**Background**

We build driving, boat and flight simulators to order for training centres and visitor attractions. Their cockpits need a three-axis motion platform: an electric base that heaves, pitches and rolls a cockpit with its crew. We expect to build 40 a year. We have a general machine-building shop with sheet work, welding, machining, grinding and painting, and regular suppliers of castings, forgings, gears, drives, hydraulics, plastics and electronics.

**Goals**

- Carry 1000 kg, with its centre of gravity up to 500 mm above the mounting faces and an inertia of 420 kg m².
- Heave at least 300 mm with the cockpit level.
- Pitch and roll at least 17 degrees each way, one at a time; heave may follow.
- Reach 450 mm/s and 0.4 g in heave about mid height, and 300 degrees/s² in pitch and roll.
- Resist surge, sway and yaw.
- Run eight hours a day.

**Constraints**

- Boarding height: mounting faces no more than 760 mm above the floor when lowered.
- Everything below the cockpit, in every pose, stays within 2.2 x 1.9 m in plan.
- Mass no more than 750 kg, for upper floors.
- Supply 400 V, three phases, 32 A; mean draw in hard running 4.1 kW.
- A separate control cabinet gives mains, 24 V at 2 A, two stop channels and a CAN bus.
- Stop category 1 to EN 60204-1. The load must be held when power fails.
- The floor takes M12 anchors, and cockpit frames bolt down with M12 screws.
- Indoors, 5 to 35 °C. The customer fences the machine.
- Parts and labour no more than 32,000 euros.

---

**What one corner must lift**

Three supports at 120 degrees are the fewest that give heave, pitch and roll. Each carries a third of the payload, a third of a deck of about 55 kg and its own linkage of about 30 kg: 382 kg in all. Tilt is worse than level, because the high centre of gravity moves over the low corner. I estimate 14 kN along the linkage and 5 kN sideways at a corner in the steepest tilt. Heaving at 0.4 g raises these to about 20 and 7 kN.

**Three cranks instead of struts**

Six struts would hold the deck in every direction, but need six drives, and the drives are the dearest parts. Three upright struts with a ball at each end leave surge, sway and yaw free, and need a second guide. I choose three cranks. Each leg has a pair of cranks on one shaft, and they carry a wide arch yoke with a single ball joint on its crown. The wide hinge keeps the ball in its own radial plane, and three such planes hold the deck.

The crank is 164 mm long and the yoke 592. From the parked pose to top dead centre, a level deck rises 334 mm. The dead centres also bound the deck's travel, so I fit no hard stops. The balls sit 584 mm from the axis, 1012 apart. Roll is then asin(334/1012) = 19 degrees. At 700 mm it would fall to 16 and miss the target.

The shaft lies 220 mm above the floor. A crank tip sweeps 164 + 46 = 210, so it clears the floor by 10 mm even when it points straight down.

**Motors that point inward**

Gearbox and motor reach 661 mm behind the shaft. Pointing outward they would end 1402 mm from the axis, and the plan would exceed 2.1 m in its shorter direction. Pointing inward they end 80 mm from the axis, under the deck. That leaves room to draw a motor off its gearbox.

**Torque at the crank**

About mid height the load's lever is 190 mm. Holding it level takes 382 × 9.81 × 0.19 = 710 N m. At 0.4 g the load asks 1000, and the rotor, worth 27 kg m² at the crank, another 560: 1560 N m in all.

A 4 kW servo motor gives 26.7 N m, and 61 at peak. Through a helical-bevel gearbox of 51:1 at 94 percent that is 1280 N m rated and 2900 at peak. I estimate that the worst tilt needs all 1280 to hold, and that 488 degrees/s² of pitch needs 2830, of which 2100 pass through gears rated at 2000 and 3000 at peak. The brake holds 40 × 51 = 2040 N m. At 186 degrees/s the deck heaves at 3.25 × 0.19 = 0.62 m/s.

**A shaft that reverses without knocking**

The torque changes sign in normal running, and a key alone would hammer. The 50 mm shaft is 42CrMo4 with keys. An M16 screw at each end also draws its crank against a spacer, and the spacer against the gearbox's hollow shaft. The dry faces hold an estimated 770 N m against 735 of reversing torque. Each crank hub is slit and clamped as well.

**Cranks and hinges from plate and bar**

At 240 cranks a year, forging dies would not pay under the cost limit. Each crank is two 12 mm S355 webs, cut by laser and bored, bolted to a milled 42CrMo4 hub and a turned bearing housing.

Each hinge runs on two 30206 taper roller bearings. The outer one takes an estimated 13 kN at rest and 19 in full heave, of 44 static. Bearing tolerances add up to more than the end play allowed, 0 to 0.03 mm. The sleeve between the inner rings is therefore ground to suit its own hinge. The pin and the yoke's foot block are one piece of 42CrMo4.

**A yoke that straddles the gearbox**

Near the bottom of the stroke the yoke passes the shaft, so it must be an arch. Its limbs stand 466 mm apart and clear the heads of the shaft screws by 3 mm. Two 8 mm S355 plates lie 40 mm apart, with 5 mm doublers outside. Bolts hold them together, so no weld needs straightening.

The ball joint is a bought high-misalignment rod end that allows 27 degrees; the deck asks 23. Sideways force bends its shank over the jam nut, 46 mm below the ball. On an M33 x 2 thread, 5 kN × 46 mm over 2.8 cm³ gives 82 MPa. An M20 x 1.5 shank would see about 390.

**A deck of folded sheet**

The cockpit rests on three pads of 12 mm plate directly over the balls, each with five M12 threads. The beams between them only tie the corners, so I take 4 mm S235 channels with windows; their strength under the corners' side forces is still to be calculated. Bolting saves a welding fixture and milling the pads afterwards.

**The gearbox as the frame**

A welded base frame would need machining under three gearboxes. Here each cast gearbox stands on its own stack of foot plates, held by four M12 bolts, and load goes straight into the floor. Folded 4 and 5 mm S235 panels and cheeks tie the three corners and carry tray and lids. This keeps the mass down. Laser and press brake suit 40 sets a year; they ask for relief cuts at the bends and an inner radius of one thickness. Plate and sheet parts are powder-coated, but faces that preloaded screws clamp stay bare.

**Wiring that never moves**

Each motor carries its inverter, so only mains and control leads cross the base. They enter through the floor tray. A closed mains box holds three 16 A fuses for each inverter, and a second box shares 24 V, stop channels and CAN. No plug on an inverter fits another's socket. The deck has no electrics, and no cable crosses a joint. Blowers cool the motors whatever their speed.

**Building and service**

1. The tray is wired on the bench.
2. Three finished corners are pushed in round it and plugged in, and panels and lids close the base.
3. Cranks go on with both bearing housings on one parallel, and the shaft screws are tightened before the clamps.
4. Yokes and deck follow.

The centre lid gives access to the leads.

**Check against the brief**

- Payload 1000 kg: missed until the rod ends, and the yokes and lugs round them, are changed, then to be tested. By estimate, holding the worst tilt uses the motors' whole continuous rating and the whole endurance of the rod ends' threads. The motors' heating there must be worked out before release; if it is too high, they must be larger.
- Heave 334 mm: met.
- Roll 19 degrees: met. Pitch 21: met; the rear ball rises 319 mm over a base of 876.
- Heave speed 0.62 m/s: met. 0.4 g: met at low speed, 1560 N m of 2900; at 450 mm/s it takes 3 × 1.56 × 2.37 = 11 kW at the cranks, and the limit on the mains current, once set, must leave room for that.
- 300 degrees/s²: to be tested; by estimate even 488 in pitch stays under the peak torque.
- Surge, sway and yaw: held by the hinges; stiffness to be tested.
- Eight-hour duty: to be tested.
- Lowered height 688 mm: met.
- Plan swept by the yokes, about 1.94 x 1.69 m: met.
- Mass: specified at 595 kg; the pieces may add up to some 640. Met either way.
- Supply: not shown. Full torque at full speed would take 3 × 2.9 × 3.25 = 28 kW, and 32 A give 22 kVA, so the controller needs a limit on the mains current, which isn't set yet. Mean draw of 4.1 kW: to be tested.
- Floor anchors and cockpit screws: sizes met, with four 14 mm holes in each foot and five M12 threads in each pad; the pull on the anchors remains to be calculated. Cabinet lines: each has its connector; the 24 V draw is to be tested.
- Stop category 1: to be tested with the cabinet. Holding without power: met, 2040 N m of brake against 1280.
- Indoor use at 5 to 35 °C: heat to be tested.
- Price: not costed, so the 32,000 euros stay open until suppliers have quoted. Three drives, bought gearboxes and laser-cut plate serve it.

One weak spot I can't accept. The rod end's thread endures 84 MPa, so the worst tilt uses it up, and hard heaving there exceeds it: 7 kN × 46 mm over 2.8 cm³ gives 115 MPa. A broken shank would drop a corner of the cockpit with its crew, so before any platform is released the M33 rod ends must give way to thicker ones, proven for those 7 kN with the safety factor due to a part that carries people. Such shanks need more than the 40 mm between the arch plates, so yoke, crown block and lugs must be enlarged to suit and their clearances checked in every pose. The model below doesn't have this change yet.

The shaft's friction margin stays open too: it is 5 percent by estimate and depends on the screws' torque. Slip must be measured at their lowest preload, and if the faces move, they need friction shims. I accept two other points. The three keyways of a shaft must lie within 0.02 mm, so they are cut in one set-up and gauged. Fitting each hinge sleeve costs bench time.

design.py (build123d, millimetres) builds the pieces and their assembly, and ends with product, the parts list, where each made piece names the folder of its shop programs. Its other words: bodies: what moves as one, the first standing still; joins: how the copies of a body hold; joints: a tree, each at 0 in the pose drawn; loops: pins that close a linkage; couples: gears, screws, belts and cables; cables: drawn only; order: each copy with the way it comes from, and how far; show: about six seconds of the product at work; carries: the load of its use; yearly: how many are made in a year; spec: the ratings, loads, sizes and flows of such a product; drives: what moves each axis; tools: tool points with their payload; unit: two parts of one bought reducer or screw; tolerances: datums, sizes and fits that matter, by piece. Part 1 of 4:

FILE: design.py
"""Three-axis motion platform for 1000 kg: three gearmotors, each with twin cranks and an arch yoke, under a triangular deck."""

from math import acos, asin, atan2, copysign, cos, degrees, dist, radians, sin, sqrt, tan

from build123d import *


# ---------------------------------------------------------------- linkage
# In a leg's frame x points away from the machine's upright axis and y runs along the shaft.
LEGS = (330, 90, 210)
SHAFT_R, SHAFT_Z = 741, 220
CRANK, CRANK_DOWN = 164, 50  # length, and angle below level with the deck lowered
CRANK_RANGE = (-18, 155)  # from the bottom dead centre, where the leg is referenced, to the top one
YOKE, BALL_R = 592, 584
HINGE_R = SHAFT_R + CRANK * cos(radians(CRANK_DOWN))
HINGE_Z = SHAFT_Z - CRANK * sin(radians(CRANK_DOWN))
LEAN = degrees(asin((HINGE_R - BALL_R) / YOKE))
BALL_Z = HINGE_Z + YOKE * cos(radians(LEAN))
SIN30, COS30 = 0.5, cos(radians(30))

# ---------------------------------------------------------------- screws
CLEAR = {3: 3.4, 4: 4.5, 5: 5.5, 6: 6.6, 8: 9, 10: 10.5, 12: 13.5, 16: 17.5}
PITCH = {3: 0.5, 4: 0.7, 5: 0.8, 6: 1, 8: 1.25, 10: 1.5, 12: 1.75, 14: 2, 16: 2}
CAP_HEAD = {3: (5.5, 2.5), 4: (7, 3), 5: (8.5, 4), 6: (10, 5), 8: (13, 6), 10: (16, 8), 12: (18, 10), 16: (24, 14)}  # head, key
LOCK_NUT = {5: (8, 4.4, 6.8), 6: (10, 4.9, 8), 8: (13, 6.4, 9.5), 10: (16, 8, 11.9), 12: (18, 10.4, 14.9), 14: (21, 12.1, 17), 16: (24, 14.1, 19.1), 24: (36, 18, 24)}  # flats, hexagon, height
WASHER = {8: (8.4, 16, 1.6), 12: (13, 24, 2.5), 24: (25, 44, 4)}  # ISO 7089
SHAFT_WASHER = (17, 30, 4)  # EN 14399-6
TOOTHED_WASHER, FLANGE_NUT = (6.4, 11, 0.7), (10, 6, 14.2, 1.1)  # M6: DIN 6798 A, pressed flat; DIN 6923, flats, height, flange
CLINCH = {4: (5.4, 0.9, 7.9, 2), 5: (6.4, 0.9, 8.7, 2), 8: (10.5, 1.4, 12.7, 5.5)}  # self-clinching nuts: hole, shank, body, height
NUT_HOLE = CLINCH[8][0]
BUTTON_HEAD = {5: (9.5, 3), 8: (14, 5)}
SUNK_HEAD = 2.24  # ISO 10642, times the thread
SMALL_RIVET, RIVET = 3.2, 4.8
CHAMFER, THREAD_LEAD = 0.5, 1.5

# ---------------------------------------------------------------- foot (x from the shaft)
SOLE_T, MIDDLE_T, FOOT_T, SEAT_T = 10, 10, 12, 8
FOOT_Z = SOLE_T + MIDDLE_T + FOOT_T
SEAT_Z = FOOT_Z + SEAT_T
FOOT_Y, LOBE_R, MIDDLE_INSET = 108, 15, 4
FOOT_LOBES = [(190, 94, LOBE_R), (148, 149, LOBE_R), (86, FOOT_Y, 20), (-123, FOOT_Y, 20), (-208, 208, LOBE_R), (-258, 163, LOBE_R)]
ANCHORS, ANCHOR_D = [(x, side * y) for x, y in ((148, 104), (-214, 175)) for side in (1, -1)], 14  # for M12 floor anchors
BONDING_SCREWS = [(131, 0), (-218, 0)]
SOLE_SCREWS = [(x, side * y) for x, y in ((105, 78), (-172, 125)) for side in (1, -1)]
FOOT_BOLT_X, BOLT_Y, BAY, BAY_Y, SOLE_SINK = (44, -104), 81, 24, 56, 0.5
FOOT_BOLTS = [(x, side * BOLT_Y) for x in FOOT_BOLT_X for side in (1, -1)]
SEAT_X, FOOT_WINDOW = (-183, 86), (200, 100, 20)

# ---------------------------------------------------------------- base
PANEL_T, PANEL_R, PANEL_Z, LID_Z = 4, 384, 96, 410
PANEL_FLANGE, PANEL_FLANGE_HALF = 38, 355
WING_R, WING = 520, 42  # the panel's ends are bent back 30 degrees: their distance from the axis, and their width
PANEL_HALF = (WING_R - PANEL_R * COS30) / SIN30
WING_SCREWS = [(30, 389), (13, 322), (13, 255), (13, 188), (30, 121)]  # from the panel's corner, height
WINDOW_PITCH, WINDOW_Z, WINDOW_H, WINDOW_R = 188, 292, 130, 10
PANEL_RIVETS = [(x, z) for x in (-207, 0, 207) for z in (122, 196)]
SCREW_ROW_R = 360
CENTRE_LID_SCREWS, CORNER_LID_SCREWS, TRAY_SCREWS = (-75, 0, 75), (177, 250, 323), (-295, 295)
DRIVER_HOLE = 14  # in the panel's upper flange, over each tray screw
LID_SCREWS = (*CENTRE_LID_SCREWS, *CORNER_LID_SCREWS, *[-along for along in CORNER_LID_SCREWS])
THIN_T, LID_T = 2, 3
CHEEK_T, CHEEK_Y, CHEEK_FLANGE_Y = 5, 104, 62
SLOPE, SLOPE_R = 55, 543  # the cheeks' sloping edge, and where it leaves the lid
FLAP, FLAP_HALF, FLAP_WINDOW = 105, 101, (55, 38, 116)  # window: middle down the slope, height, width
FLAP_SCREWS, FLAP_SCREW_Y = (23, 84), 83
TAG, TAG_DOWN, TAG_RIVETS = (60, 20), 19, (-21, 21)
LID_SLOTS, LID_SLOT_R, LID_SLOT, LID_RIVET_R = (-120, 0, 120), 165, (34, 72), 92
LAMP_R, LAMP, LAMP_SCREWS = 390, (50, 194, 21), (-60, 60)
LENS_T, LENS_DOMES, DOME_PITCH, DOME = 2.5, (3, 17), 10, (9, 2.5)  # a dome's width and height
LAMP_THREAD, LAMP_NIPPLE, LAMP_HOLE = 15, (10, 6), 20  # the hole in the lid passes the plug on the lamp's lead
TRAY_T, TRAY_R, TRAY_END, TRAY_NOTCH = 4, 376, 470, (60, 160)

# ---------------------------------------------------------------- gearbox (from the middle of its output)
CASE_NOSE, CASE_REAR, CASE_HALF, BOSS_Y, PAD_BACK, CAST_R = 113, -243, 95, 98, 91, 2.5
CASE_WALL, POCKET_Y, POCKET_TOP = 8, 64, -95
CASE_BELLY, CASE_FOOT, CASE_FOOT_T = -158, SEAT_Z + CHEEK_T - SHAFT_Z, 22
CASE_ROWS = [(103, 86, 90, 101), (0, 88, 88, 102), (-80, 94, 60, 100), (-135, 96, 30, 94), (-205, 96, -5, 80)]  # x, half width, shoulder, crown
NOSE_SCREW_Z, UPPER_PAD_Z, EYE_X, EYE_Z = 103, 72, -75, 104
MOTOR_Z = 196
LAY_X, LAY_Z = -63, -84  # the two lower gear shafts
OUTPUT_GEARS, BEVEL_GEARS, INPUT_GEARS = (85, 20), (57, 19), (48, 12)  # pitch radii of wheel and pinion
FIRST_STAGE, LAST_STAGE, HOLLOW_D, GEAR_SHAFT_D, SLEEVE_D = (-166, -146), (-6, 50), 70, 25, 40
OUTPUT_BEARING, OUTPUT_SEAL = (HOLLOW_D, 110, 20), (HOLLOW_D, 100, 10)
GEAR_BEARING, INPUT_BEARING, MOTOR_BEARING = (GEAR_SHAFT_D, 52, 15), (SLEEVE_D, 68, 15), (30, 62, 16)
OUTPUT_BEARING_Y, LAY_BEARING_Y, BEVEL_BEARING_X, INPUT_BEARING_X = 66, 56, (-139, -186), -220
OIL_GAP, SET_SCREW_X = 0.05, -232

# ---------------------------------------------------------------- hood over the rear gearbox (x from the shaft, heights from the floor)
REAR_LEG, HOOD_Z, HOOD_X, HOOD_SLOPE, HOOD_RAMP, HOOD_NECK = 2, 346, (-11, 65), 20, 78, 74
HOOD_SCREWS, HOOD_BOLT_Z = [(-176, 335), (-176, 305), (-128, 293)], SHAFT_Z + UPPER_PAD_Z
HATCH_X, HATCH, HATCH_WINDOW, HATCH_SCREWS = 56, (96, 144), (70, 90), [(66, 62), (66, -62)]

# ---------------------------------------------------------------- motor (x from its flange)
FLANGE_D, FLANGE_T, FLANGE_PCD, SPIGOT_D = 250, 14, 215, 180  # IEC 100 B5
MOTOR_SHAFT = (28, 60)
FLANGE_BOLTS = [(y * FLANGE_PCD / sqrt(8), z * FLANGE_PCD / sqrt(8)) for y in (1, -1) for z in (1, -1)]
MOTOR_D, COWL_X, SHIELD_X = 196, -188, -261
MOTOR_END = -418  # leaves room to draw a motor off its gearbox, between the other two
STATOR_X, STATOR_D, WINDING_D, AIR_GAP_D, LEAD_WAY_X = (-214, -54), 150, 136, 96, -46
MOTOR_BEARING_X = (-20, SHIELD_X + 2)
BRAKE, ENCODER, BLOWER_D, BLOWER_X = (148, 55), (58, 36), 72, -365
COWL_HOLES, COWL_HOLE_D, COWL_LEAD_D = (-293, -334, -394), 10, 6  # for the leads of brake, encoder and blower
GRILLE, GRILLE_R = (10, 8), (21, 74)  # in the cowl's end: pitch and mesh, and the radii between which it lies
BOX_X, BOX_Z = -90, 104
INVERTER_SCREWS = [(x, y) for x in (-45, 45) for y in (-45, 45)]
INVERTER_Y, INVERTER_H = 80, 78
SOCKET_Y, SOCKET_Z, SOCKET_X, LEAD_PLUG = INVERTER_Y + 4, 18, (-30, -8, 14, 36, 58), (16, 40)  # M12 connectors
INVERTER_PLUGS = {  # socket, side, kind: no plug fits another one's socket
    "Mains plug": (0, 1, "K-coded, 5 poles, 630 V 16 A"), "Control plug": (1, 1, "A-coded, 12 poles, 30 V 1.5 A"), "Fan plug": (2, 1, "B-coded, 5 poles, 60 V 4 A"),
    "Lamp plug": (3, 1, "T-coded, 4 poles, 63 V 12 A"), "Reference plug": (4, 1, "A-coded, 4 poles, 250 V 4 A"), "Cut-out plug": (0, -1, "L-coded, 5 poles, 63 V 16 A"),
    "Brake plug": (1, -1, "C-coded, 3 poles, 250 V 4 A"), "Encoder plug": (2, -1, "A-coded, 8 poles, 30 V 2 A"), "Blower plug": (3, -1, "S-coded, 4 poles, 630 V 12 A")}
INLETS = ("Mains plug", "Control plug")  # only these two have their pins on the inverter; all its outlets are female, and safe to touch when unplugged
LINK_SOCKET, LINK_THREAD, LINK_PLUG = (-24, 50), 23, (26, 60)  # the chopper's outlet to the braking resistor

# ---------------------------------------------------------------- shaft and cranks (z along the shaft, from its middle)
# Each shaft screw, at 270 N m, draws its crank with 97 to 119 kN against a spacer, and that against the gearbox's hollow shaft. The shaft so has no end play,
# and the dry faces hold 770 N m, more than the 735 by which the torque reverses: the wheel key stays on one flank, at 90 MPa.
SHAFT_D, SHAFT_PLAY, SHAFT_END_GAP, SHAFT_SCREW = 50, 0.02, 1, (16, 45)  # the shaft ends short of the outer webs
SHAFT_SPACER_BORE, SHAFT_SPACER_D = SHAFT_D + 0.1, 56
KEY_W, KEY_H, KEY_IN_SHAFT, KEY_IN_HUB = 14, 9, 5.5, 3.8  # DIN 6885
KEY_SEAT, KEY_FLANK = KEY_W - 0.04, 0.01  # P9 in the shaft, JS9 in the hubs; each flank lies within this of its place
HUB_KEY, WHEEL_KEY = 56, 160
END_THREAD, END_HOLE, END_CORE, END_CENTRE = 36, 45, 14, 17  # DIN 332 D M16
WEB_T, WEB_Z, HUB_L, HUB_D = 12, 131, 55, 92
HUB_Z = WEB_Z + WEB_T
OUTER_WEB_Z = HUB_Z + HUB_L
SHAFT_END, SHAFT_SPACER_L = OUTER_WEB_Z - SHAFT_END_GAP, WEB_Z - BOSS_Y
HUB_KEY_Z = SHAFT_END - 4 - HUB_KEY / 2
HUB_PCD, HUB_HOLE, TIP_PCD, RING_SCREWS = 73, 8.5, 78, 6
CLAMP_X, CLAMP_END, CLAMP_T, CLAMP_R, SLIT, CLAMP_SCREW = 66, 82, 40, 11, 3, (12, 65)
CLAMP_WASHER = WASHER[CLAMP_SCREW[0]]
HUB_MIDDLE = HUB_Z + HUB_L / 2
DOWEL, DOWEL_ANGLE, DOWEL_SLIP, DOWEL_HOLE = (8, 70), 120, 8.02, 8  # through the hub; it clocks both webs, and is shut in by their blind holes
DOWEL_AT = (HUB_PCD / 2 * cos(radians(DOWEL_ANGLE)), HUB_PCD / 2 * sin(radians(DOWEL_ANGLE)))
PILOT_D, PILOT_L, PILOT_PLAY, PILOT_SEAT, TIP_HOLE = 68, 2, 0.05, 2.5, 63
HINGE_BEARING, CONE_W, CUP_W, RACE_R, RACE_ANGLE = (30, 62, 17.25), 16, 14, 24.7, 14  # ISO 355 30206, two back to back
SHOULDER_D, SHOULDER_L = 54, 25  # between the outer rings
CUP_SEAT = HINGE_BEARING[1] - 0.02  # N7: the outer rings turn under their load
SHIELD_D, SHIELD_T, SUPPORT_RING = 59.5, 0.3, (30, 42, 2.5)
PACK_Z = [HUB_MIDDLE + side * (SHOULDER_L / 2 + HINGE_BEARING[2] + SHIELD_T) for side in (-1, 1)]  # over both bearings and their shields
SLEEVE_L = SHOULDER_L + 2 * (HINGE_BEARING[2] - CONE_W)  # for bearings at their nominal sizes
SLEEVE_BLANK, END_PLAY = 28.4, (0, 0.03)  # ISO 492 (T +0.2, B -0.12) and the shoulder's +-0.1 ask for 27.4 to 28.3
SLEEVE_BORE, SLEEVE_OD = HINGE_BEARING[0] + 0.2, 38
PIN_PLAY, PIN_END, PIN_THREAD, PIN_PITCH, PIN_RELIEF = 0.01, 107, 24, 2, (21, 4)
UNDERCUT_R, UNDERCUT_DEPTH, UNDERCUT_L, UNDERCUT_RAMP = 2.5, 0.4, 5, 15  # DIN 509 E at the pin's root
BLOCK_R, CENTRE_HOLE, CONE_LEAD = 2, 5, 2
FLAG_R, FLAG_AHEAD, FLAG_TIP, FLAG_SCREW_L, FLAG_GAP = 202, 15, 8, 30, 1.5  # the flag clears all that is fixed, past the bottom dead centre too
FLAG_AT = (FLAG_R * cos(radians(FLAG_AHEAD)), -FLAG_R * sin(radians(FLAG_AHEAD)))
SENSOR_DOWN = radians(CRANK_DOWN - CRANK_RANGE[0] - FLAG_AHEAD)
SENSOR_AT = (FLAG_R * cos(SENSOR_DOWN), SHAFT_Z - FLAG_R * sin(SENSOR_DOWN))
SENSOR_TIP, SENSOR_L, SENSOR_PLATE_T, SENSOR_SCREWS = HUB_Z - FLAG_SCREW_L - FLAG_GAP, 62, 4, [(100, 47), (118, 40)]
PLUG_THREAD, PLUG_OUTLET = 8, (-20, 0, -SENSOR_L - 21)

# ---------------------------------------------------------------- yoke (x across, y up from the hinge)
ARCH_T, DOUBLER_T, YOKE_GAP = 8, 5, 40
LIMB_IN, LIMB_W, LIMB_END, ARCH_TOP, SHOULDER = 233, 75, -24, 532, 112
LIMB_X, ARCH_Y = LIMB_IN + LIMB_W / 2, ARCH_TOP - LIMB_W / 2  # middle line of the arch, with its 45 degree shoulders
ARCH_R, DOUBLER_INSET, NOTCH = 62, 4, (30, 523)
BLOCK_SCREWS = (-24, 24)  # fitted, on each side of a plain one: they take the pin's moment of up to 570 N m in shear
FITTED_SCREW, FITTED_HEAD, FITTED_THREAD, FITTED_NECK = (12, 55), (18, 8), (10, 16), (7.9, 3)  # ISO 7379
SPACER_SCREWS, SPACER_D = [(216, 436), (LIMB_X, 288), (LIMB_X, 143)], 30
CROWN_SCREWS = [(side * x, y) for x, y in ((58, 515), (58, 477), (24, 496)) for side in (1, -1)]
CROWN_Y, CROWN_SEAT, CROWN_THREAD, CROWN_R = 458, 524, 48, 9
CROWN_HALF = [(85, CROWN_Y, 2), (85, 490, 10), (70, 528, 4), (40, 528, 4), (30, CROWN_SEAT, CROWN_R)]

# ---------------------------------------------------------------- rod end: high misalignment, on a reinforced shank
# The race stays on the wide ball to 27 degrees; the deck asks 23. Its side force bends the thread over the jam nut, 46 under the ball:
# 44 MPa each way in the rated roll and pitch, and 85 in the worst pose. Rolled after tempering, the thread endures 84 each way (VDI 2230).
ROD_END_D = 20  # bore in the ball (H7)
ROD_END_TH = 33  # thread
ROD_END_PITCH = 2  # thread pitch
ROD_END_B = 35  # ball width
ROD_END_C = 22  # eye width
ROD_END_HEAD = 60  # eye diameter
ROD_END_BALL = 42.86  # ball diameter
ROD_END_H = 110  # ball's centre to the end of the stud
ROD_END_TL = 66  # thread length
JAM_NUT, JAM_NUT_FACES, JAM_NUT_BEVEL = (46, 22), (45, 38), 30  # narrower and higher than a standard thin nut; the small face is on top, and clears the lugs

# ---------------------------------------------------------------- deck (corner pieces from the ball)
LUG_T, LUG_Y, LUG_UP, LUG_DOWN, LUG_HALF, LUG_EAR, LUG_BOLT_X, LUG_HOLE, LUG_LEAD = 20, 32, 37, 33, 63, 26, 48, 13, 1
LUG_BEVEL_R, LUG_BEVEL, LUG_BEVEL_ARC = 28.5, 8, 154  # on the face toward the ball; it clears the rod end's shank in the steepest tilt
CROSS_PIN_D, CROSS_PIN_PLAY, CROSS_PIN_HALF, CROSS_THREAD, CROSS_WASHER = 20, 0.05, 75, 14, (15, 44, 3)
CROSS_LAND, CROSS_RELIEF = 2, (11.2, 3)  # the land centres the washer under the head
CROSS_SHOULDERS = (LUG_Y + LUG_T, LUG_Y + LUG_T - 4)  # the first nut is run home on its shoulder and serves as the head
UNDER_T, DECK_T, PAD_T, BRACE_T = 10, 4, 12, 3
DECK_Z = BALL_Z + LUG_UP + UNDER_T + DECK_T
BEAM_R, BEAM_HALF, BEAM_H, BEAM_FLANGE, BEAM_BOLT_R, BEAM_BOLTS = 328, 392, 100, 45, 300, (372, 325)
BEAM_WINDOWS, BEAM_PITCH, BEAM_WINDOW_H = 11, 65, 46
BRACE_R, BRACE_FLANGE, BRACE_HALF, BRACE_BOLT, BRACE_WINDOW = 242, 40, 170, 80, (40, 46, 4)
CHANNEL_X, CHANNEL_Y, PAD_NOSE = (-79, 79), 87, 80
LUG_BOLTS = [(x * LUG_BOLT_X, y * (LUG_Y + LUG_T / 2)) for x in (1, -1) for y in (1, -1)]
CHANNEL_BOLTS = [(x * 64, y * 61) for x in (1, -1) for y in (1, -1)]
PAYLOAD_HOLES = [(64, 0), (-64, 0), (-122, 0), (-159, 46), (-159, -46)]  # M12, their size

# ---------------------------------------------------------------- electrics on the tray
FAN, FAN_T, FAN_PITCH, FAN_BORE, FAN_AT = 80, 25, 71.5, 76, (404, 110, 208)
BRACKET_FOOT, BRACKET_SCREWS, BRACKET_SCREW_Y = 26, (-24, 24), 95
RESISTOR, RESISTOR_AT, RESISTOR_SCREWS = (70, 130, 160), (287, 157), (-73, 73)
BOARD, BOARD_T, BOARD_R, BOARD_LIFT = (80, 130), 1.6, 3, 10
BOARD_SCREWS = [(x * (BOARD[0] / 2 - 5), y * (BOARD[1] / 2 - 5)) for x in (1, -1) for y in (1, -1)]
BOARD_PLUGS, PLUG_H = (48, -12, -30, -48), 10  # the inlet, then a plug for each leg
CONTROL_SIDE, POWER_SIDE = 0, 1  # the side panels behind which junction box and mains box lie, each with its socket
BOX, BOX_AT, BOX_WALL, BOX_LID, BOX_INSERT = (110, 180, 90), (285, -40), 3, 20, 8  # both boxes
BOX_FIXINGS = [(side * 25, side * (BOX[1] / 2 + 9)) for side in (1, -1)]
BOX_POSTS = [(x * (BOX[0] / 2 - 8), y * (BOX[1] / 2 - 8)) for x in (1, -1) for y in (1, -1)]
GLAND_L, LEG_GLANDS, INLET_X, EARTH_GLAND_X = 14, (6, 54, 30), 10, -32  # the glands for this side's leg and the next two face the machine's axis
MAINS_GLAND_Z, CONTROL_GLAND_Z = 14, 50
MAINS_D, CORE_D, CONTROL_D = 9, 4, 8
MAINS_BOX_H, FUSE_BLOCK, FUSE_LIFT, FUSE_EAR_T = 120, (78, 160, 60), 48, 3  # the fuses stand on pillars, over the wiring room
FUSE_SCREWS = [(x * 45, y * 68) for x in (1, -1) for y in (1, -1)]
POWER_SOCKET, CONTROL_SOCKET, SOCKET_STUB, INLET_Y = 40, 25, 14, -50  # the power socket opens into the mains box through its floor
POWER_SOCKET_AT, CONTROL_SOCKET_AT = (BOX_AT[0], BOX_AT[1] + INLET_Y), (BOX_AT[0] + INLET_X, -200)
EARTH_AT, TERMINAL_T, TERMINAL_END = (190, 80), 1, (0, -22, 3.3)
CABLE_BEND = 3.5  # radius, in diameters
MAINS_LANE, CONTROL_LANE = 86, 104
TIES, TIE, TIE_ROOM, TIE_SLOT = [(250, MAINS_LANE), (215, CONTROL_LANE)], (4.8, 1.2), 9.2, (7, 5)


# ================================================================ helpers
def outline(*corners):
    """A polygon; a third number rounds that corner."""
    with BuildSketch(mode=Mode.PRIVATE) as shape:
        Polygon(*[corner[:2] for corner in corners], align=None)
        for corner in corners:
            if len(corner) == 3:
                fillet(shape.vertices().sort_by_distance((*corner[:2], 0))[0], corner[2])
    return shape.sketch


def about_x(*half):
    """The corners of an outline that is symmetric about the x axis."""
    return [*half, *[(x, -y, *r) for x, y, *r in reversed(half)]]


def about_y(*half):
    return [*half, *[(-x, y, *r) for x, y, *r in reversed(half)]]


def triangle(height, radius, way):
    """An equilateral window with round corners, pointing up (1) or down (-1)."""
    side = (height + radius) / COS30
    return outline((-side / 2, -way * height / 2, radius), (side / 2, -way * height / 2, radius), (0, way * (height / 2 + radius), radius))


def bend(a, b, angle, thickness):
    """Adds a bend of one thickness inner radius along the sheet's edge from a to b, the sheet being on the right.
    Returns the flange's plane: x runs along the edge, y away from the bend."""
    a, b, up, turn = Vector(*a), Vector(*b), Vector(0, 0, 1), radians(angle)
    along = (b - a).normalized()
    out, centre = up.cross(along), 2 * thickness if angle > 0 else -thickness
    edge = Face(Wire.make_polygon([a, b, b + up * thickness, a + up * thickness]))
    revolve(edge, Axis(a + up * centre, along if angle > 0 else -along), abs(angle))
    root = a - along * a.dot(along) + out * (centre * sin(turn)) + up * (centre * (1 - cos(turn)))
    return Plane(root, along, up * cos(turn) - out * sin(turn))


def holes(places, d):
    """Round holes in the sketch that is being drawn."""
    with Locations(*places):
        Circle(d / 2, mode=Mode.SUBTRACT)


def ring_of(pcd, start, centre=0):
    return [(centre + pcd / 2 * cos(radians(start + k * 360 / RING_SCREWS)), pcd / 2 * sin(radians(start + k * 360 / RING_SCREWS))) for k in range(RING_SCREWS)]


def beside(r, along):
    """From the frame of the side on a leg's +y hand into the leg's frame."""
    return r * SIN30 + along * COS30, r * COS30 - along * SIN30


def on_side(r, x):
    """The point at x in a leg's frame on a side that lies r from the axis."""
    return x, (r - x * SIN30) / COS30


def on_slope(down, under=0):
    """A point down the cheek's slope and under it, as x from the shaft and height."""
    c, s = cos(radians(SLOPE)), sin(radians(SLOPE))
    return SLOPE_R - SHAFT_R + down * c - under * s, LID_Z - down * s - under * c


def turned(*profile):
    """Half of a turned section, as radius and z."""
    return Plane.XZ * outline(*profile)


def tube(bore, outside, start, end, mode=Mode.ADD, on=Plane.XY):
    """A ring or plug on the z axis of a plane, in the part that is being built."""
    revolve(on * turned((bore / 2, start), (outside / 2, start), (outside / 2, end), (bore / 2, end)), Axis(on.origin, on.z_dir), mode=mode)


def block(x, y, z, mode=Mode.ADD):
    """A block between the given ends, in the part that is being built."""
    with Locations((sum(x) / 2, sum(y) / 2, sum(z) / 2)):
        Box(abs(x[1] - x[0]), abs(y[1] - y[0]), abs(z[1] - z[0]), mode=mode)


def along_x(y=0, z=0):
    return Plane((0, y, z), (0, 1, 0), (1, 0, 0))


def along_y(x=0, z=0):
    return Plane((x, 0, z), (1, 0, 0), (0, 1, 0))


HUB_SCREWS, TIP_SCREWS = ring_of(HUB_PCD, 30), ring_of(TIP_PCD, 0, CRANK)
CORNER_X, CORNER_Y = beside(PANEL_R, PANEL_HALF)
BEAM_END_BOLTS = [(x - BALL_R, side * y) for x, y in (beside(BEAM_BOLT_R, along) for along in BEAM_BOLTS) for side in (1, -1)]
PAD_BOLTS = CHANNEL_BOLTS + BEAM_END_BOLTS
FITTED_HOLES = [(side * (LIMB_X + x), 0) for side in (1, -1) for x in BLOCK_SCREWS]
LID_RIVETS = [tuple(Vector(LID_RIVET_R, 0).rotate(Axis.Z, turn))[:2] for turn in (0, 120, 240)]


# ================================================================ foot
def foot_outline(front, back):
    return outline(*about_x(front, *FOOT_LOBES, *back))


def foot_window():
    with BuildSketch(mode=Mode.PRIVATE) as window:
        with Locations((sum(SEAT_X) / 2, 0)):
            RectangleRounded(*FOOT_WINDOW)
    return window.sketch


def make_sole_plate():
    """Its pads stand between bays for the bolt heads."""
    bays = [corner for x in FOOT_BOLT_X for corner in ((x + BAY, FOOT_Y, 10), (x + BAY, BAY_Y, 12), (x - BAY, BAY_Y, 12), (x - BAY, FOOT_Y, 10))]
    with BuildPart() as plate:
        with BuildSketch():
            add(outline(*about_x((100, 18, 10), *FOOT_LOBES[:3], *bays[:-1], (FOOT_BOLT_X[1] - BAY, 112, 10), *FOOT_LOBES[4:], (-170, 56, 15))))
            holes(ANCHORS, ANCHOR_D)
        extrude(amount=SOLE_T)
        with Locations(*[Location((x, y, 0), (180, 0, 0)) for x, y in SOLE_SCREWS]):
            CounterSinkHole(CLEAR[6] / 2, SUNK_HEAD * 6 / 2 + SOLE_SINK, counter_sink_angle=90)
    return plate.part


def make_middle_plate():
    with BuildPart() as plate:
        with BuildSketch():
            add(foot_outline((146, 54, 10), [(-205, 98, 10), (-205, 55, 10), (-236, 25, 10)]))
            offset(amount=-MIDDLE_INSET)
            holes(ANCHORS, ANCHOR_D)
            holes(FOOT_BOLTS, CLEAR[12])
            holes(SOLE_SCREWS + BONDING_SCREWS, 6)
            add(foot_window(), mode=Mode.SUBTRACT)
        extrude(amount=MIDDLE_T)
    return plate.part


def make_foot_plate():
    with BuildPart() as plate:
        with BuildSketch():
            add(foot_outline((118, 31, 10), [(-205, 98, 10)]))
            holes(ANCHORS, ANCHOR_D)
            holes(FOOT_BOLTS, CLEAR[12])
            add(foot_window(), mode=Mode.SUBTRACT)
        extrude(amount=FOOT_T)
    return plate.part


def make_seat_plate():
    with BuildPart() as plate:
        with BuildSketch():
            add(outline(*about_x((SEAT_X[1], CHEEK_Y - 2, 5), (SEAT_X[0], CHEEK_Y - 2, 5))))
            holes(FOOT_BOLTS, CLEAR[12])
            add(foot_window(), mode=Mode.SUBTRACT)
        extrude(amount=SEAT_T)
    return plate.part


# ================================================================ base
def make_right_cheek():
    t, flat = CHEEK_T, CHEEK_Y - 2 * CHEEK_T  # the flanges are flat from this y inward
    corner = (WING_R - PANEL_T - CHEEK_Y * SIN30) / COS30
    rear, nose, low, floor = corner + t * tan(radians(30)) - SHAFT_R, CASE_NOSE - t, FOOT_Z + 1, SEAT_Z + 2 * t
    top, lip, waist = (55, FLAP - 2), (NOSE_SCREW_Z - 34, NOSE_SCREW_Z + 27), 160
    high, ear, slit = LID_Z - 2, 12, 3  # the flange under the flap is bent along its lower part only, and stands up as an ear
    with BuildPart() as cheek:
        with BuildSketch():
            add(outline(
                (rear, low), (rear, high), on_slope(1, slit), on_slope(top[0] - t, slit), on_slope(top[0] - t, 2 * t + 3), on_slope(top[0], 2 * t + 3), on_slope(top[0], 2 * t),
                on_slope(top[1], 2 * t), on_slope(top[1], 2 * t + 3), on_slope(top[1] + t, 2 * t + 3), on_slope(top[1] + t),
                (*on_slope((LID_Z - waist) / sin(radians(SLOPE))), 30), (92, waist, 10), (nose + 3, 141, 5),
                (nose + 3, lip[1] + t), (nose - 3, lip[1] + t), (nose - 3, lip[1]), (nose, lip[1]),
                (nose, lip[0]), (nose - 3, lip[0]), (nose - 3, lip[0] - t), (nose + 3, lip[0] - t), (nose + 3, 50, 3), (127, 43, 5), (127, low, 3),
                (SEAT_X[1] + t, low), (SEAT_X[1] + t, floor + 3), (SEAT_X[1], floor + 3), (SEAT_X[1], floor),
                (SEAT_X[0], floor), (SEAT_X[0], floor + 3), (SEAT_X[0] - t, floor + 3), (SEAT_X[0] - t, low)))
            for x in (-109, 50):  # windows for the spanner
                with Locations((x, 70)):
                    add(outline(*about_y((29, 0, 8), (29, 44, 10), (15, 58, 10))), mode=Mode.SUBTRACT)
            add(outline((-176, 177, 10), (-119, 177, 8), (-119, 207, 10), (-131, 219, 10), (-176, 219, 8)), mode=Mode.SUBTRACT)
            with Locations((-165, 94)):
                SlotOverall(70, 21, rotation=90, mode=Mode.SUBTRACT)  # oil plugs lie behind these two
            holes([(-13, 70)], 23)
            holes(SENSOR_SCREWS, CLEAR[5])
        extrude(amount=t)

        with BuildSketch(bend((SEAT_X[1], floor), (SEAT_X[0], floor), 90, t)):  # under the gearbox's feet
            reach = flat - CHEEK_FLANGE_Y
            add(outline((-SEAT_X[1], 0), (-SEAT_X[0], 0), (-SEAT_X[0], reach, 5), (-SEAT_X[1], reach, 5)))
            holes([(-x, flat - y) for x, y in FOOT_BOLTS if y > 0], CLEAR[12])
        extrude(amount=t)

        with BuildSketch(bend((nose, lip[1]), (nose, lip[0]), 90, t)):  # on the gearbox's nose
            add(outline((-lip[1], 0), (-lip[0], 0), (-lip[0], 44, 5), (-lip[1], 44, 5)))
            holes([(-NOSE_SCREW_Z, flat - BOLT_Y)], CLEAR[16])
        extrude(amount=t)

        slope = bend(on_slope(top[0], 2 * t), on_slope(top[1], 2 * t), 90, t)  # under the lid's flap
        start = Vector(*on_slope(0)).dot(slope.x_dir)
        with BuildSketch(slope):
            add(outline((start + ear, 0, 3), (start + top[1], 0), (start + top[1], 26, 3), (start + ear, 26, 3)))
            holes([(start + down, flat - FLAP_SCREW_Y) for down in FLAP_SCREWS], NUT_HOLE)
        extrude(amount=t)

        with BuildSketch(bend((rear, SEAT_Z), (rear, high), -60, t)):  # behind the panel's wing
            root = (corner - CORNER_X) * SIN30 + (CORNER_Y - CHEEK_Y) * COS30 - t * tan(radians(30))
            add(outline((SEAT_Z, 0), (high, 0), (high, root - 3, 3), (PANEL_Z + 6, root - 3, 5)))
            holes([(z, root - w) for w, z in WING_SCREWS], NUT_HOLE)
        extrude(amount=t)
    return cheek.part


def make_left_cheek():
    with BuildPart() as cheek:
        add(make_right_cheek())
        mirror(about=Plane.XY, mode=Mode.REPLACE)
    return cheek.part


def make_right_rear_cheek():
    with BuildPart() as cheek:
        add(make_right_cheek())
        for x, z in HOOD_SCREWS:
            tube(0, CLEAR[5], 0, CHEEK_T, Mode.SUBTRACT, Plane((x, z, 0)))
    return cheek.part


def make_left_rear_cheek():
    with BuildPart() as cheek:
        add(make_right_rear_cheek())
        mirror(about=Plane.XY, mode=Mode.REPLACE)
    return cheek.part


def make_gearbox_hood():
    """Only the rear leg has it; z = 0 is the underside of its top."""
    t, (rear, front), nose = THIN_T, HOOD_X, CASE_NOSE - THIN_T
    flat, root = CHEEK_Y - CHEEK_T - 2 * t, HOOD_Z - t
    with BuildPart() as hood:
        with BuildSketch():
            add(outline(*about_x((nose, HOOD_NECK), (front, HOOD_NECK, 5), (front, flat), (rear + 3, flat), (rear + 3, flat - 3), (rear, flat - 3))))
            with Locations((HATCH_X, 0)):
                RectangleRounded(*HATCH_WINDOW, 8, mode=Mode.SUBTRACT)  # over the breather plug
            holes(HATCH_SCREWS, CLINCH[5][0])
        extrude(amount=t)

        skirt = [(rear + 3, root), (front, root), (front, 329, 3), (45, 329, 5), (27, 297, 5), (-69, 297, 10), (-86, 283, 10), (-186, 283, 5), (-186, 348, 3),
                 (-174, 348, 3), (-149, 314, 5), (-89, 316, 10), (rear + 3, root - 3)]  # its arm reaches back behind the cheek
        for side in (1, -1):
            a, b = [(rear + 3, side * flat), (front, side * flat)][::side]
            with BuildSketch(bend(a, b, -90, t)):
                add(outline(*[(side * x, root - z, *r) for x, z, *r in skirt]))
                holes([(side * x, root - z) for x, z in HOOD_SCREWS], CLINCH[5][0])
            extrude(amount=t)

        with BuildSketch(bend((rear, 3 - flat), (rear, flat - 3), -HOOD_SLOPE, t)):  # the ramp, notched for the eye bolt
            add(outline(*about_y((flat - 3, 0), (flat - 3, HOOD_RAMP, 3), (30, HOOD_RAMP, 3), (30, 34, 22))))
        extrude(amount=t)

        with BuildSketch(bend((nose, HOOD_NECK), (nose, -HOOD_NECK), -90, t)):  # on the gearbox's upper pads
            add(outline(*about_y((HOOD_NECK, 0), (HOOD_NECK, 24, 5), (CASE_HALF, 34, 5), (CASE_HALF, root - HOOD_BOLT_Z + 16, 6))))
            holes([(y, root - HOOD_BOLT_Z) for y in (BOLT_Y, -BOLT_Y)], CLEAR[16])
        extrude(amount=t)
    return hood.part


def make_hood_hatch():
    with BuildPart() as hatch:
        with BuildSketch():
            with Locations((HATCH_X, 0)):
                RectangleRounded(*HATCH, 5)
            holes(HATCH_SCREWS, CLEAR[5])
        extrude(amount=THIN_T)
    return hatch.part


def make_side_panel():
    t, half, setback = PANEL_T, PANEL_FLANGE_HALF, 2 * PANEL_T * tan(radians(15))
    end, low, high, flat = PANEL_HALF - setback, PANEL_Z + 2 * t, LID_Z - 2 * t, PANEL_R - 2 * t
    with BuildPart() as panel:
        with BuildSketch():
            add(outline(*about_y((half, low), (half, low + 3), (half + t, low + 3), (half + t, PANEL_Z + 4), (end, PANEL_Z + 4),
                                 (end, LID_Z - 1), (half + t, LID_Z - 1), (half + t, high - 3), (half, high - 3), (half, high))))
            for k in (-1, 0, 1):
                with Locations((k * WINDOW_PITCH, WINDOW_Z)):
                    add(triangle(WINDOW_H, WINDOW_R, 1 if k else -1), mode=Mode.SUBTRACT)
            holes(PANEL_RIVETS, RIVET + 0.2)
        extrude(amount=t)

        for way, z, rows in ((1, high, {NUT_HOLE: LID_SCREWS, DRIVER_HOLE: TRAY_SCREWS}), (-1, low, {CLEAR[8]: TRAY_SCREWS})):
            with BuildSketch(bend((-way * half, z), (way * half, z), 90, t)):
                add(outline(*about_y((half, 0), (half, PANEL_FLANGE - 2 * t, 8))))
                for d, row in rows.items():
                    holes([(x, flat - SCREW_ROW_R) for x in row], d)
            extrude(amount=t)

        for side in (1, -1):
            a, b = [(side * end, LID_Z - 1), (side * end, PANEL_Z + 4)][::side]
            with BuildSketch(bend(a, b, 30, t)):
                add(outline((-side * (LID_Z - 1), 0), (-side * (PANEL_Z + 4), 0), (-side * (SEAT_Z - 4), WING - setback, 1), (-side * (LID_Z - 1), WING - setback, 2)))
                holes([(-side * z, w - setback) for w, z in WING_SCREWS], CLEAR[8])
            extrude(amount=t)
    return panel.part


def make_backing_plate():
    (left, low), (right, high) = PANEL_RIVETS[0], PANEL_RIVETS[-1]
    with BuildPart() as plate:
        with BuildSketch():
            with Locations((0, (low + high) / 2)):
                RectangleRounded(right - left + 24, high - low + 24, 6)
            holes(PANEL_RIVETS, RIVET + 0.2)
        extrude(amount=THIN_T)
    return plate.part


def make_centre_lid():
    edge, step, scoop = PANEL_R - 1, 290, 236
    with BuildPart() as lid:
        with BuildSketch():
            corner = about_x((*on_side(edge, step), 3), (step, 160, 15), (scoop, 105, 15))[::-1]
            add(outline(*[(*tuple(Vector(x, y).rotate(Axis.Z, turn))[:2], r) for turn in (0, 120, 240) for x, y, r in corner]))
            with PolarLocations(0, 3):
                with Locations(*[(LID_SLOT_R, y) for y in LID_SLOTS]):
                    RectangleRounded(*LID_SLOT, 6, mode=Mode.SUBTRACT)
                holes([beside(SCREW_ROW_R, along) for along in CENTRE_LID_SCREWS], CLEAR[8])
            holes(LID_RIVETS, RIVET + 0.2)
        extrude(amount=LID_T)
    return lid.part


def make_lid_backing_plate():
    with BuildPart() as plate:
        with BuildSketch():
            add(outline(*[(x * (1 + 24 / LID_RIVET_R), y * (1 + 24 / LID_RIVET_R), 12) for x, y in LID_RIVETS]))
            holes(LID_RIVETS, RIVET + 0.2)
        extrude(amount=THIN_T)
    return plate.part


def make_corner_lid():
    t, edge, setback = LID_T, PANEL_R - 1, LID_T * tan(radians(SLOPE / 2))
    front = SLOPE_R - setback
    with BuildPart() as lid:
        with BuildSketch():
            add(outline(*about_x((front, FLAP_HALF), (front - 3, FLAP_HALF), (front - 3, FLAP_HALF + 4), (*beside(edge, PANEL_HALF - 1), 5),
                                 (*on_side(edge, 318), 3), (318, 172, 10), (338, 150, 10))))
            with Locations((472, 0)):
                RectangleRounded(34, 130, 6, mode=Mode.SUBTRACT)
            holes([(x, side * y) for x, y in (beside(SCREW_ROW_R, along) for along in CORNER_LID_SCREWS) for side in (1, -1)], CLEAR[8])
            holes([(LAMP_R, y) for y in LAMP_SCREWS], CLEAR[5])
            holes([(LAMP_R, 0)], LAMP_HOLE)
        extrude(amount=t)

        with BuildSketch(bend((front, FLAP_HALF), (front, -FLAP_HALF), -SLOPE, t)):
            end = FLAP - setback
            add(outline(*about_y((FLAP_HALF, 0), (FLAP_HALF, end, 3), (52, end, 2), (48, end - 6, 2))))
            with Locations((0, FLAP_WINDOW[0] - setback)):
                RectangleRounded(FLAP_WINDOW[2], FLAP_WINDOW[1], 4, mode=Mode.SUBTRACT)
            holes([(side * FLAP_SCREW_Y, down - setback) for down in FLAP_SCREWS for side in (1, -1)], CLEAR[8])
            holes([(y, TAG_DOWN - setback) for y in TAG_RIVETS], SMALL_RIVET + 0.2)
        extrude(amount=t)
    return lid.part


def make_tag_plate():
    with BuildPart() as tag:
        with BuildSketch():
            RectangleRounded(TAG[1], TAG[0], 4)
            holes([(0, y) for y in TAG_RIVETS], SMALL_RIVET + 0.2)
        extrude(amount=THIN_T)
    return tag.part


def make_floor_tray():
    """Its x points to the first leg."""
    with BuildPart() as tray:
        with BuildSketch():
            depth, width = TRAY_NOTCH  # a motor's flange backs into it
            corner = about_x((*on_side(TRAY_R, TRAY_END), 10), (TRAY_END, width / 2, 5), (TRAY_END - depth, width / 2, 20))[::-1]
            add(outline(*[(*tuple(Vector(x, y).rotate(Axis.Z, turn))[:2], r) for turn in (0, 120, 240) for x, y, r in corner]))
            with PolarLocations(0, 3):
                holes([beside(SCREW_ROW_R, along) for along in TRAY_SCREWS], NUT_HOLE)
                holes([beside(RESISTOR_AT[0], -RESISTOR_AT[1] - y) for y in RESISTOR_SCREWS], 4)
                holes([(FAN_AT[0] + x, BRACKET_SCREW_Y) for x in BRACKET_SCREWS], 4)
                with Locations((280, 0)):
                    RectangleRounded(200, 120, 20, mode=Mode.SUBTRACT)  # cooling air under each motor
                with Locations(*[(x, y + side * (TIE_ROOM + TIE_SLOT[1]) / 2) for x, y in TIES for side in (1, -1)]):
                    RectangleRounded(*TIE_SLOT, 1, mode=Mode.SUBTRACT)
            for side, openings in ((CONTROL_SIDE, {CONTROL_SOCKET_AT: CONTROL_SOCKET + 0.5}), (POWER_SIDE, {POWER_SOCKET_AT: POWER_SOCKET + 0.5, EARTH_AT: CLEAR[6]})):
                with Locations(Rot(0, 0, 60 + 120 * side)):
                    holes([(BOX_AT[0] + x, BOX_AT[1] + y) for x, y in BOX_FIXINGS], 4)
                    for place, d in openings.items():
                        holes([place], d)
        extrude(amount=TRAY_T)
    return tray.part


def make_sensor_plate():
    """It ends short of the floor anchor's washer and socket spanner."""
    (x, z), rim = SENSOR_AT, 10
    with BuildPart() as plate:
        with BuildSketch():
            add(outline((93, FOOT_Z + 2, 3), (x + rim, FOOT_Z + 2, 5), (x + rim, z + rim, 9), (x - rim, z + rim, 8), (x - rim, 55, 3), (93, 55, 3)))
            holes(SENSOR_SCREWS, CLEAR[5])
            holes([SENSOR_AT], 12.5)
        extrude(amount=SENSOR_PLATE_T)
    return plate.part

def make_fan_bracket():
    t, half, rise = THIN_T, FAN / 2 + 4, FAN_AT[2] - PANEL_Z
    with BuildPart() as bracket:
        with BuildSketch():
            add(outline(*about_y((half, 2 * t - rise), (half, half, 5))))
            holes([(0, 0)], FAN_BORE)
            with GridLocations(FAN_PITCH, FAN_PITCH, 2, 2):
                Circle(CLINCH[4][0] / 2, mode=Mode.SUBTRACT)
        extrude(amount=t)
        with BuildSketch(bend((half, 2 * t - rise), (-half, 2 * t - rise), 90, t)):
            add(outline(*about_y((half, 0), (half, BRACKET_FOOT - 2 * t, 5))))
            holes([(x, FAN_AT[1] - t - BRACKET_SCREW_Y) for x in BRACKET_SCREWS], CLEAR[4])
        extrude(amount=t)
    return bracket.part


# ================================================================ shaft and cranks
def make_output_shaft():
    r, thread = (SHAFT_D - SHAFT_PLAY) / 2, SHAFT_SCREW[0] / 2
    with BuildPart() as shaft:
        half = [(r, SHAFT_END - CHAMFER), (r - CHAMFER, SHAFT_END),
                (END_CENTRE / 2, SHAFT_END), (thread, SHAFT_END - (END_CENTRE / 2 - thread) / tan(radians(30))), (thread, SHAFT_END - END_THREAD),
                (END_CORE / 2, SHAFT_END - END_THREAD), (END_CORE / 2, SHAFT_END - END_HOLE), (0, SHAFT_END - END_HOLE - END_CORE / 2 * tan(radians(20)))]
        revolve(turned(*about_x(*half)), Axis.Z)
        with BuildSketch(Plane((KEY_IN_SHAFT - SHAFT_D / 2, 0, 0), (0, 0, 1), (-1, 0, 0))):
            SlotOverall(WHEEL_KEY, KEY_SEAT)
            with Locations((HUB_KEY_Z, 0), (-HUB_KEY_Z, 0)):
                SlotOverall(HUB_KEY, KEY_SEAT)
        extrude(amount=KEY_H, mode=Mode.SUBTRACT)
    return shaft.part


def make_shaft_spacer():
    with BuildPart() as spacer:
        tube(SHAFT_SPACER_BORE, SHAFT_SPACER_D, 0, SHAFT_SPACER_L)
    return spacer.part


def hub_outline():
    neck = sqrt((HUB_D / 2) ** 2 - (CLAMP_T / 2) ** 2)
    with BuildSketch(mode=Mode.PRIVATE) as shape:
        Circle(HUB_D / 2)
        add(outline(*about_x((CLAMP_END, CLAMP_T / 2, 3), (0, CLAMP_T / 2))))
        fillet(shape.vertices().filter_by(lambda v: abs(v.X - neck) < 0.01), CLAMP_R)
    return shape.sketch


def make_crank_hub():
    """Keyed and clamped on the dry shaft. At 108 N m the clamp screw holds 940 N m or more, and the spacer's face 385, against the 1115 that reverse on a crank;
    the ring bears 450 MPa beside the web screws."""
    with BuildPart() as hub:
        extrude(hub_outline(), HUB_L, dir=(0, 0, 1))
        r = SHAFT_D / 2
        revolve(turned((0, 0), (r + CHAMFER, 0), (r, CHAMFER), (r, HUB_L - CHAMFER), (r + CHAMFER, HUB_L), (0, HUB_L)), Axis.Z, mode=Mode.SUBTRACT)
        with Locations(*HUB_SCREWS):
            Hole(HUB_HOLE / 2)
        with Locations(DOWEL_AT):
            Hole(DOWEL[0] / 2)
        block((0, -r - KEY_IN_HUB), (-KEY_W / 2, KEY_W / 2), (0, HUB_L), Mode.SUBTRACT)
        block((0, CLAMP_END), (-SLIT / 2, SLIT / 2), (0, HUB_L), Mode.SUBTRACT)
        tube(0, CLEAR[CLAMP_SCREW[0]], -CLAMP_T, CLAMP_T, Mode.SUBTRACT, along_y(CLAMP_X, HUB_L / 2))
    return hub.part


def web_outline(flag=False):
    """Round about hub and tip, with straight flanks; the flag stands out on one of them."""
    r = HUB_D / 2
    with BuildSketch(mode=Mode.PRIVATE) as shape:
        with Locations((CRANK / 2, 0)):
            SlotCenterToCenter(CRANK, HUB_D)
        if flag:
            corners = []
            for x, way in ((0, -1), (CRANK, 1)):
                normal = atan2(FLAG_AT[1], FLAG_AT[0] - x) + way * acos((r - FLAG_TIP) / dist((x, 0), FLAG_AT))
                corners += [(x, 0), (x + r * cos(normal), r * sin(normal)), (FLAG_AT[0] + FLAG_TIP * cos(normal), FLAG_AT[1] + FLAG_TIP * sin(normal))][::-way]
            add(outline(*corners))
            with Locations(FLAG_AT):
                Circle(FLAG_TIP)
    return shape.sketch


def web_dowel(outer=False):
    """The outer web is fitted face down."""
    return DOWEL_AT[0], -DOWEL_AT[1] if outer else DOWEL_AT[1]


def crank_web(flag=False, outer=False):
    """What all webs share. The face toward hub and bearing housing is on top."""
    with BuildPart(mode=Mode.PRIVATE) as web:
        with BuildSketch():
            add(web_outline(flag))
            holes(HUB_SCREWS, HUB_HOLE)
            holes(TIP_SCREWS, CLEAR[6])
            holes([(CRANK, 0)], TIP_HOLE)
        extrude(amount=WEB_T)
        tube(0, PILOT_D, WEB_T - PILOT_SEAT, WEB_T, Mode.SUBTRACT, Plane((CRANK, 0, 0)))
        tube(0, DOWEL_SLIP, WEB_T - DOWEL_HOLE, WEB_T, Mode.SUBTRACT, Plane((*web_dowel(outer), 0)))
    return web.part


def make_outer_web():
    with BuildPart() as web:
        add(crank_web(outer=True))
        Hole(CLEAR[SHAFT_SCREW[0]] / 2)
    return web.part


KEY_NOTCH = (KEY_W + 2, SHAFT_D / 2 + 5)  # lets the web pass over the key


def key_notch():
    return outline(*about_x((0, KEY_NOTCH[0] / 2), (-KEY_NOTCH[1], KEY_NOTCH[0] / 2, 1.5)))


def make_inner_web():
    with BuildPart() as web:
        add(crank_web())
        Hole(SHAFT_D / 2)
        extrude(key_notch(), WEB_T, dir=(0, 0, 1), mode=Mode.SUBTRACT)
    return web.part


def make_flag_web():
    with BuildPart() as web:
        add(crank_web(flag=True))
        Hole(SHAFT_D / 2)
        extrude(key_notch(), WEB_T, dir=(0, 0, 1), mode=Mode.SUBTRACT)
        with Locations(FLAG_AT):
            Hole(CLEAR[6] / 2)
    return web.part


def make_bearing_housing():
    bore, pilot, r, end = CUP_SEAT / 2, (PILOT_D - PILOT_PLAY) / 2, HUB_D / 2, HUB_L / 2 + PILOT_L
    with BuildPart() as housing:
        revolve(turned(*about_x((r, HUB_L / 2 - CHAMFER), (r - CHAMFER, HUB_L / 2), (pilot, HUB_L / 2), (pilot, end - CHAMFER), (pilot - CHAMFER, end),
                                (bore + CHAMFER, end), (bore, end - CHAMFER), (bore, SHOULDER_L / 2), (SHOULDER_D / 2, SHOULDER_L / 2))), Axis.Z)
        with Locations(*ring_of(TIP_PCD, 0)):
            Hole(CLEAR[6] / 2)
    return housing.part


HINGE_WASHER_Z = PACK_Z[0] - SUPPORT_RING[2]
PIN_SEAT_END = HINGE_WASHER_Z + 1
PIN_ROOT_R, UNDERCUT_FLOOR = (HINGE_BEARING[0] - PIN_PLAY) / 2 - UNDERCUT_DEPTH, UNDERCUT_L - UNDERCUT_DEPTH / tan(radians(UNDERCUT_RAMP))


def make_hinge_pin():
    """The yoke's foot block and its pin in one; z = 0 is the shoulder between them. The rated pitch bends the root by 510 N m each way:
    150 MPa in the undercut while the nut holds the cone spacer shut, and 330 if it were slack."""
    r, thread, relief = (HINGE_BEARING[0] - PIN_PLAY) / 2, PIN_THREAD / 2, PIN_RELIEF[0] / 2
    seat, tip = PIN_SEAT_END - LIMB_IN, PIN_END - LIMB_IN
    with BuildPart() as pin:
        with BuildSketch():
            RectangleRounded(YOKE_GAP, YOKE_GAP, BLOCK_R)
        extrude(amount=LIMB_W)
        root = [(0, 1), (YOKE_GAP / 2 - 1, 1), (YOKE_GAP / 2 - 1, 0), (PIN_ROOT_R, 0, UNDERCUT_R), (PIN_ROOT_R, -UNDERCUT_FLOOR), (r, -UNDERCUT_L)]
        revolve(turned(*root, (r, seat + CHAMFER), (r - CHAMFER, seat), (relief, seat), (relief, seat - PIN_RELIEF[1]), (thread, seat - PIN_RELIEF[1]),
                       (thread, tip + THREAD_LEAD), (thread - THREAD_LEAD, tip), (0, tip)), Axis.Z)
        for z, way in ((LIMB_W, -1), (tip, 1)):  # centre holes
            revolve(turned((0, z), (CENTRE_HOLE / 2, z), (0, z + way * CENTRE_HOLE / 2 / tan(radians(30)))), Axis.Z, mode=Mode.SUBTRACT)
        tube(0, CLEAR[10], -YOKE_GAP, YOKE_GAP, Mode.SUBTRACT, along_y(0, LIMB_W / 2))
        for x in BLOCK_SCREWS:
            tube(0, FITTED_SCREW[0], -YOKE_GAP, YOKE_GAP, Mode.SUBTRACT, along_y(0, LIMB_W / 2 + x))
    return pin.part


CONE_L, CONE_RIM = LIMB_IN - PACK_Z[1], TIP_HOLE / 2 - 1
CONE_SKIN = [(SUPPORT_RING[1] / 2, 0), (SUPPORT_RING[1] / 2, 1), (CONE_RIM, 1), (CONE_RIM, 9), (26, 9), (26, 14), (YOKE_GAP / 2, CONE_L)]


def make_cone_spacer():
    bore = SLEEVE_BORE / 2
    with BuildPart() as cone:  # its rim closes the web's hole to a narrow gap
        revolve(turned((bore, 0), *CONE_SKIN, (bore + CONE_LEAD, CONE_L), (bore, CONE_L - CONE_LEAD)), Axis.Z)
    return cone.part


def make_bearing_sleeve():
    """Its blank is measured in its own hinge and ground to suit, so that the tight nut leaves the bearings their end play."""
    with BuildPart() as sleeve:
        tube(SLEEVE_BORE, SLEEVE_OD, 0, SLEEVE_L)
    return sleeve.part


# ================================================================ yoke
def arch_edge(out):
    """Shoulder and crown corner of the line that runs this far outside the arch's middle line."""
    slant = out * tan(radians(22.5))
    return [(LIMB_X + out, ARCH_Y - SHOULDER + slant, ARCH_R), (LIMB_X - SHOULDER + slant, ARCH_Y + out, ARCH_R)]


def arch_outline(half_width, foot):
    """The whole arch from the corners of one limb's end."""
    top = ARCH_Y + half_width
    half = [*arch_edge(-half_width)[::-1], *foot, *arch_edge(half_width), (NOTCH[0] + top - NOTCH[1], top, 3), (*NOTCH, 3)]
    return outline(*about_y(*half))


ARCH_SCREWS = [*CROWN_SCREWS, *[(side * x, y) for side in (1, -1) for x, y in SPACER_SCREWS]]
LIMB_SCREWS = [(side * LIMB_X, 0) for side in (1, -1)]


def make_arch_plate():
    with BuildPart() as plate:
        with BuildSketch():
            add(arch_outline(LIMB_W / 2, [(LIMB_IN, LIMB_END, 8), (LIMB_IN + LIMB_W, LIMB_END, 8)]))
            holes(ARCH_SCREWS + LIMB_SCREWS, CLEAR[10])
            holes(FITTED_HOLES, FITTED_SCREW[0])
        extrude(amount=ARCH_T)
    return plate.part


def make_arch_doubler():
    half, tongue = LIMB_W / 2 - DOUBLER_INSET, 12
    foot = [(-half, 16, 8), (-tongue, 10, 6), (-tongue, -16, 8), (tongue, -16, 8), (tongue, 10, 6), (half, 16, 8)]
    with BuildPart() as doubler:
        with BuildSketch():
            add(arch_outline(half, [(LIMB_X + x, y, r) for x, y, r in foot]))
            holes(ARCH_SCREWS + LIMB_SCREWS, CLEAR[10])
            for side in (1, -1):
                with Locations((side * LIMB_X, 72), (side * LIMB_X, 215)):
                    RectangleRounded(20, 54, 2, mode=Mode.SUBTRACT)
                for slot in ([(261, 334, 2), (261, 372, 40), (240, 393, 2), (254, 407, 2), (281, 380, 55), (281, 334, 2)],
                             [(103, 504, 2), (160, 504, 55), (189, 475, 2), (175, 461, 2), (152, 484, 40), (103, 484, 2)]):
                    add(outline(*[(side * x, y, r) for x, y, r in slot]), mode=Mode.SUBTRACT)
        extrude(amount=DOUBLER_T)
    return doubler.part


def make_yoke_spacer():
    with BuildPart() as spacer:
        tube(CLEAR[10], SPACER_D, 0, YOKE_GAP)
    return spacer.part


def crown_outline():
    """About the middle of the block's underside."""
    return outline(*about_y(*[(x, y - CROWN_Y, r) for x, y, r in CROWN_HALF]))


def make_crown_block():
    seat = CROWN_SEAT - CROWN_Y
    with BuildPart() as crown:
        with BuildSketch():
            add(crown_outline())
            holes([(x, y - CROWN_Y) for x, y in CROWN_SCREWS], CLEAR[10])
        extrude(amount=YOKE_GAP)
        tube(0, ROD_END_TH - ROD_END_PITCH, 0, seat, Mode.SUBTRACT, along_y(0, YOKE_GAP / 2))
        tube(0, ROD_END_TH, seat - CROWN_THREAD, seat, Mode.SUBTRACT, along_y(0, YOKE_GAP / 2))  # M33 x 2
    return crown.part


def make_jam_nut():
    """Drawn up to 400 N m, with the eye held square in a fork."""
    flats, height = JAM_NUT
    bore, corner = ROD_END_TH / 2, flats / 2 / COS30 + CHAMFER
    (seat, rise), (top, drop) = [(d / 2, (corner - d / 2) * tan(radians(JAM_NUT_BEVEL))) for d in JAM_NUT_FACES]
    with BuildPart() as nut:
        hexagon(flats, 0, height)
        revolve(turned((bore, 0), (seat, 0), (corner, rise), (corner, height - drop), (top, height), (bore, height)), Axis.Z, mode=Mode.INTERSECT)
    return nut.part


# ================================================================ deck
BALL_SPACER_L, NECK_D, NECK_L, SPACER_RIM_R, SPACER_RIM_L = LUG_Y - ROD_END_B / 2, 24.5, 7, 15, 2
SPACER_SKIN = [(NECK_D / 2, 0), (NECK_D / 2, NECK_L), (SPACER_RIM_R, BALL_SPACER_L - SPACER_RIM_L), (SPACER_RIM_R, BALL_SPACER_L)]


def make_ball_spacer():
    """Its neck is slimmer than the ball, and clears the eye in every tilt; z = 0 bears on the ball."""
    bore = CROSS_PIN_D / 2
    with BuildPart() as spacer:
        revolve(turned(*SPACER_SKIN, (bore + CHAMFER, BALL_SPACER_L), (bore, BALL_SPACER_L - CHAMFER), (bore, 0)), Axis.Z)
    return spacer.part


def make_cross_pin():
    """The worst pose puts 14 kN on it, and 310 MPa of bending; its head end is at -z."""
    r, thread, relief, run_out = (CROSS_PIN_D - CROSS_PIN_PLAY) / 2, CROSS_THREAD / 2, CROSS_RELIEF[0] / 2, CROSS_LAND + CROSS_RELIEF[1]
    head, tip = [[(r, z - CHAMFER), (r - CHAMFER, z), (thread, z), (thread, z + CROSS_LAND), (relief, z + CROSS_LAND), (relief, z + run_out), (thread, z + run_out),
                  (thread, CROSS_PIN_HALF - THREAD_LEAD), (thread - THREAD_LEAD, CROSS_PIN_HALF), (0, CROSS_PIN_HALF)] for z in CROSS_SHOULDERS]
    with BuildPart() as pin:
        revolve(turned(*[(x, -z) for x, z in reversed(head)], *tip), Axis.Z)
    return pin.part


def lug_outline(stock=0):
    """The stock on its seat is milled off after the laser."""
    ear = LUG_UP - LUG_EAR
    return outline(*about_y((LUG_HALF, LUG_UP + stock), (LUG_HALF, ear, 2), (31, ear, 3), (21, -LUG_DOWN, 14)))
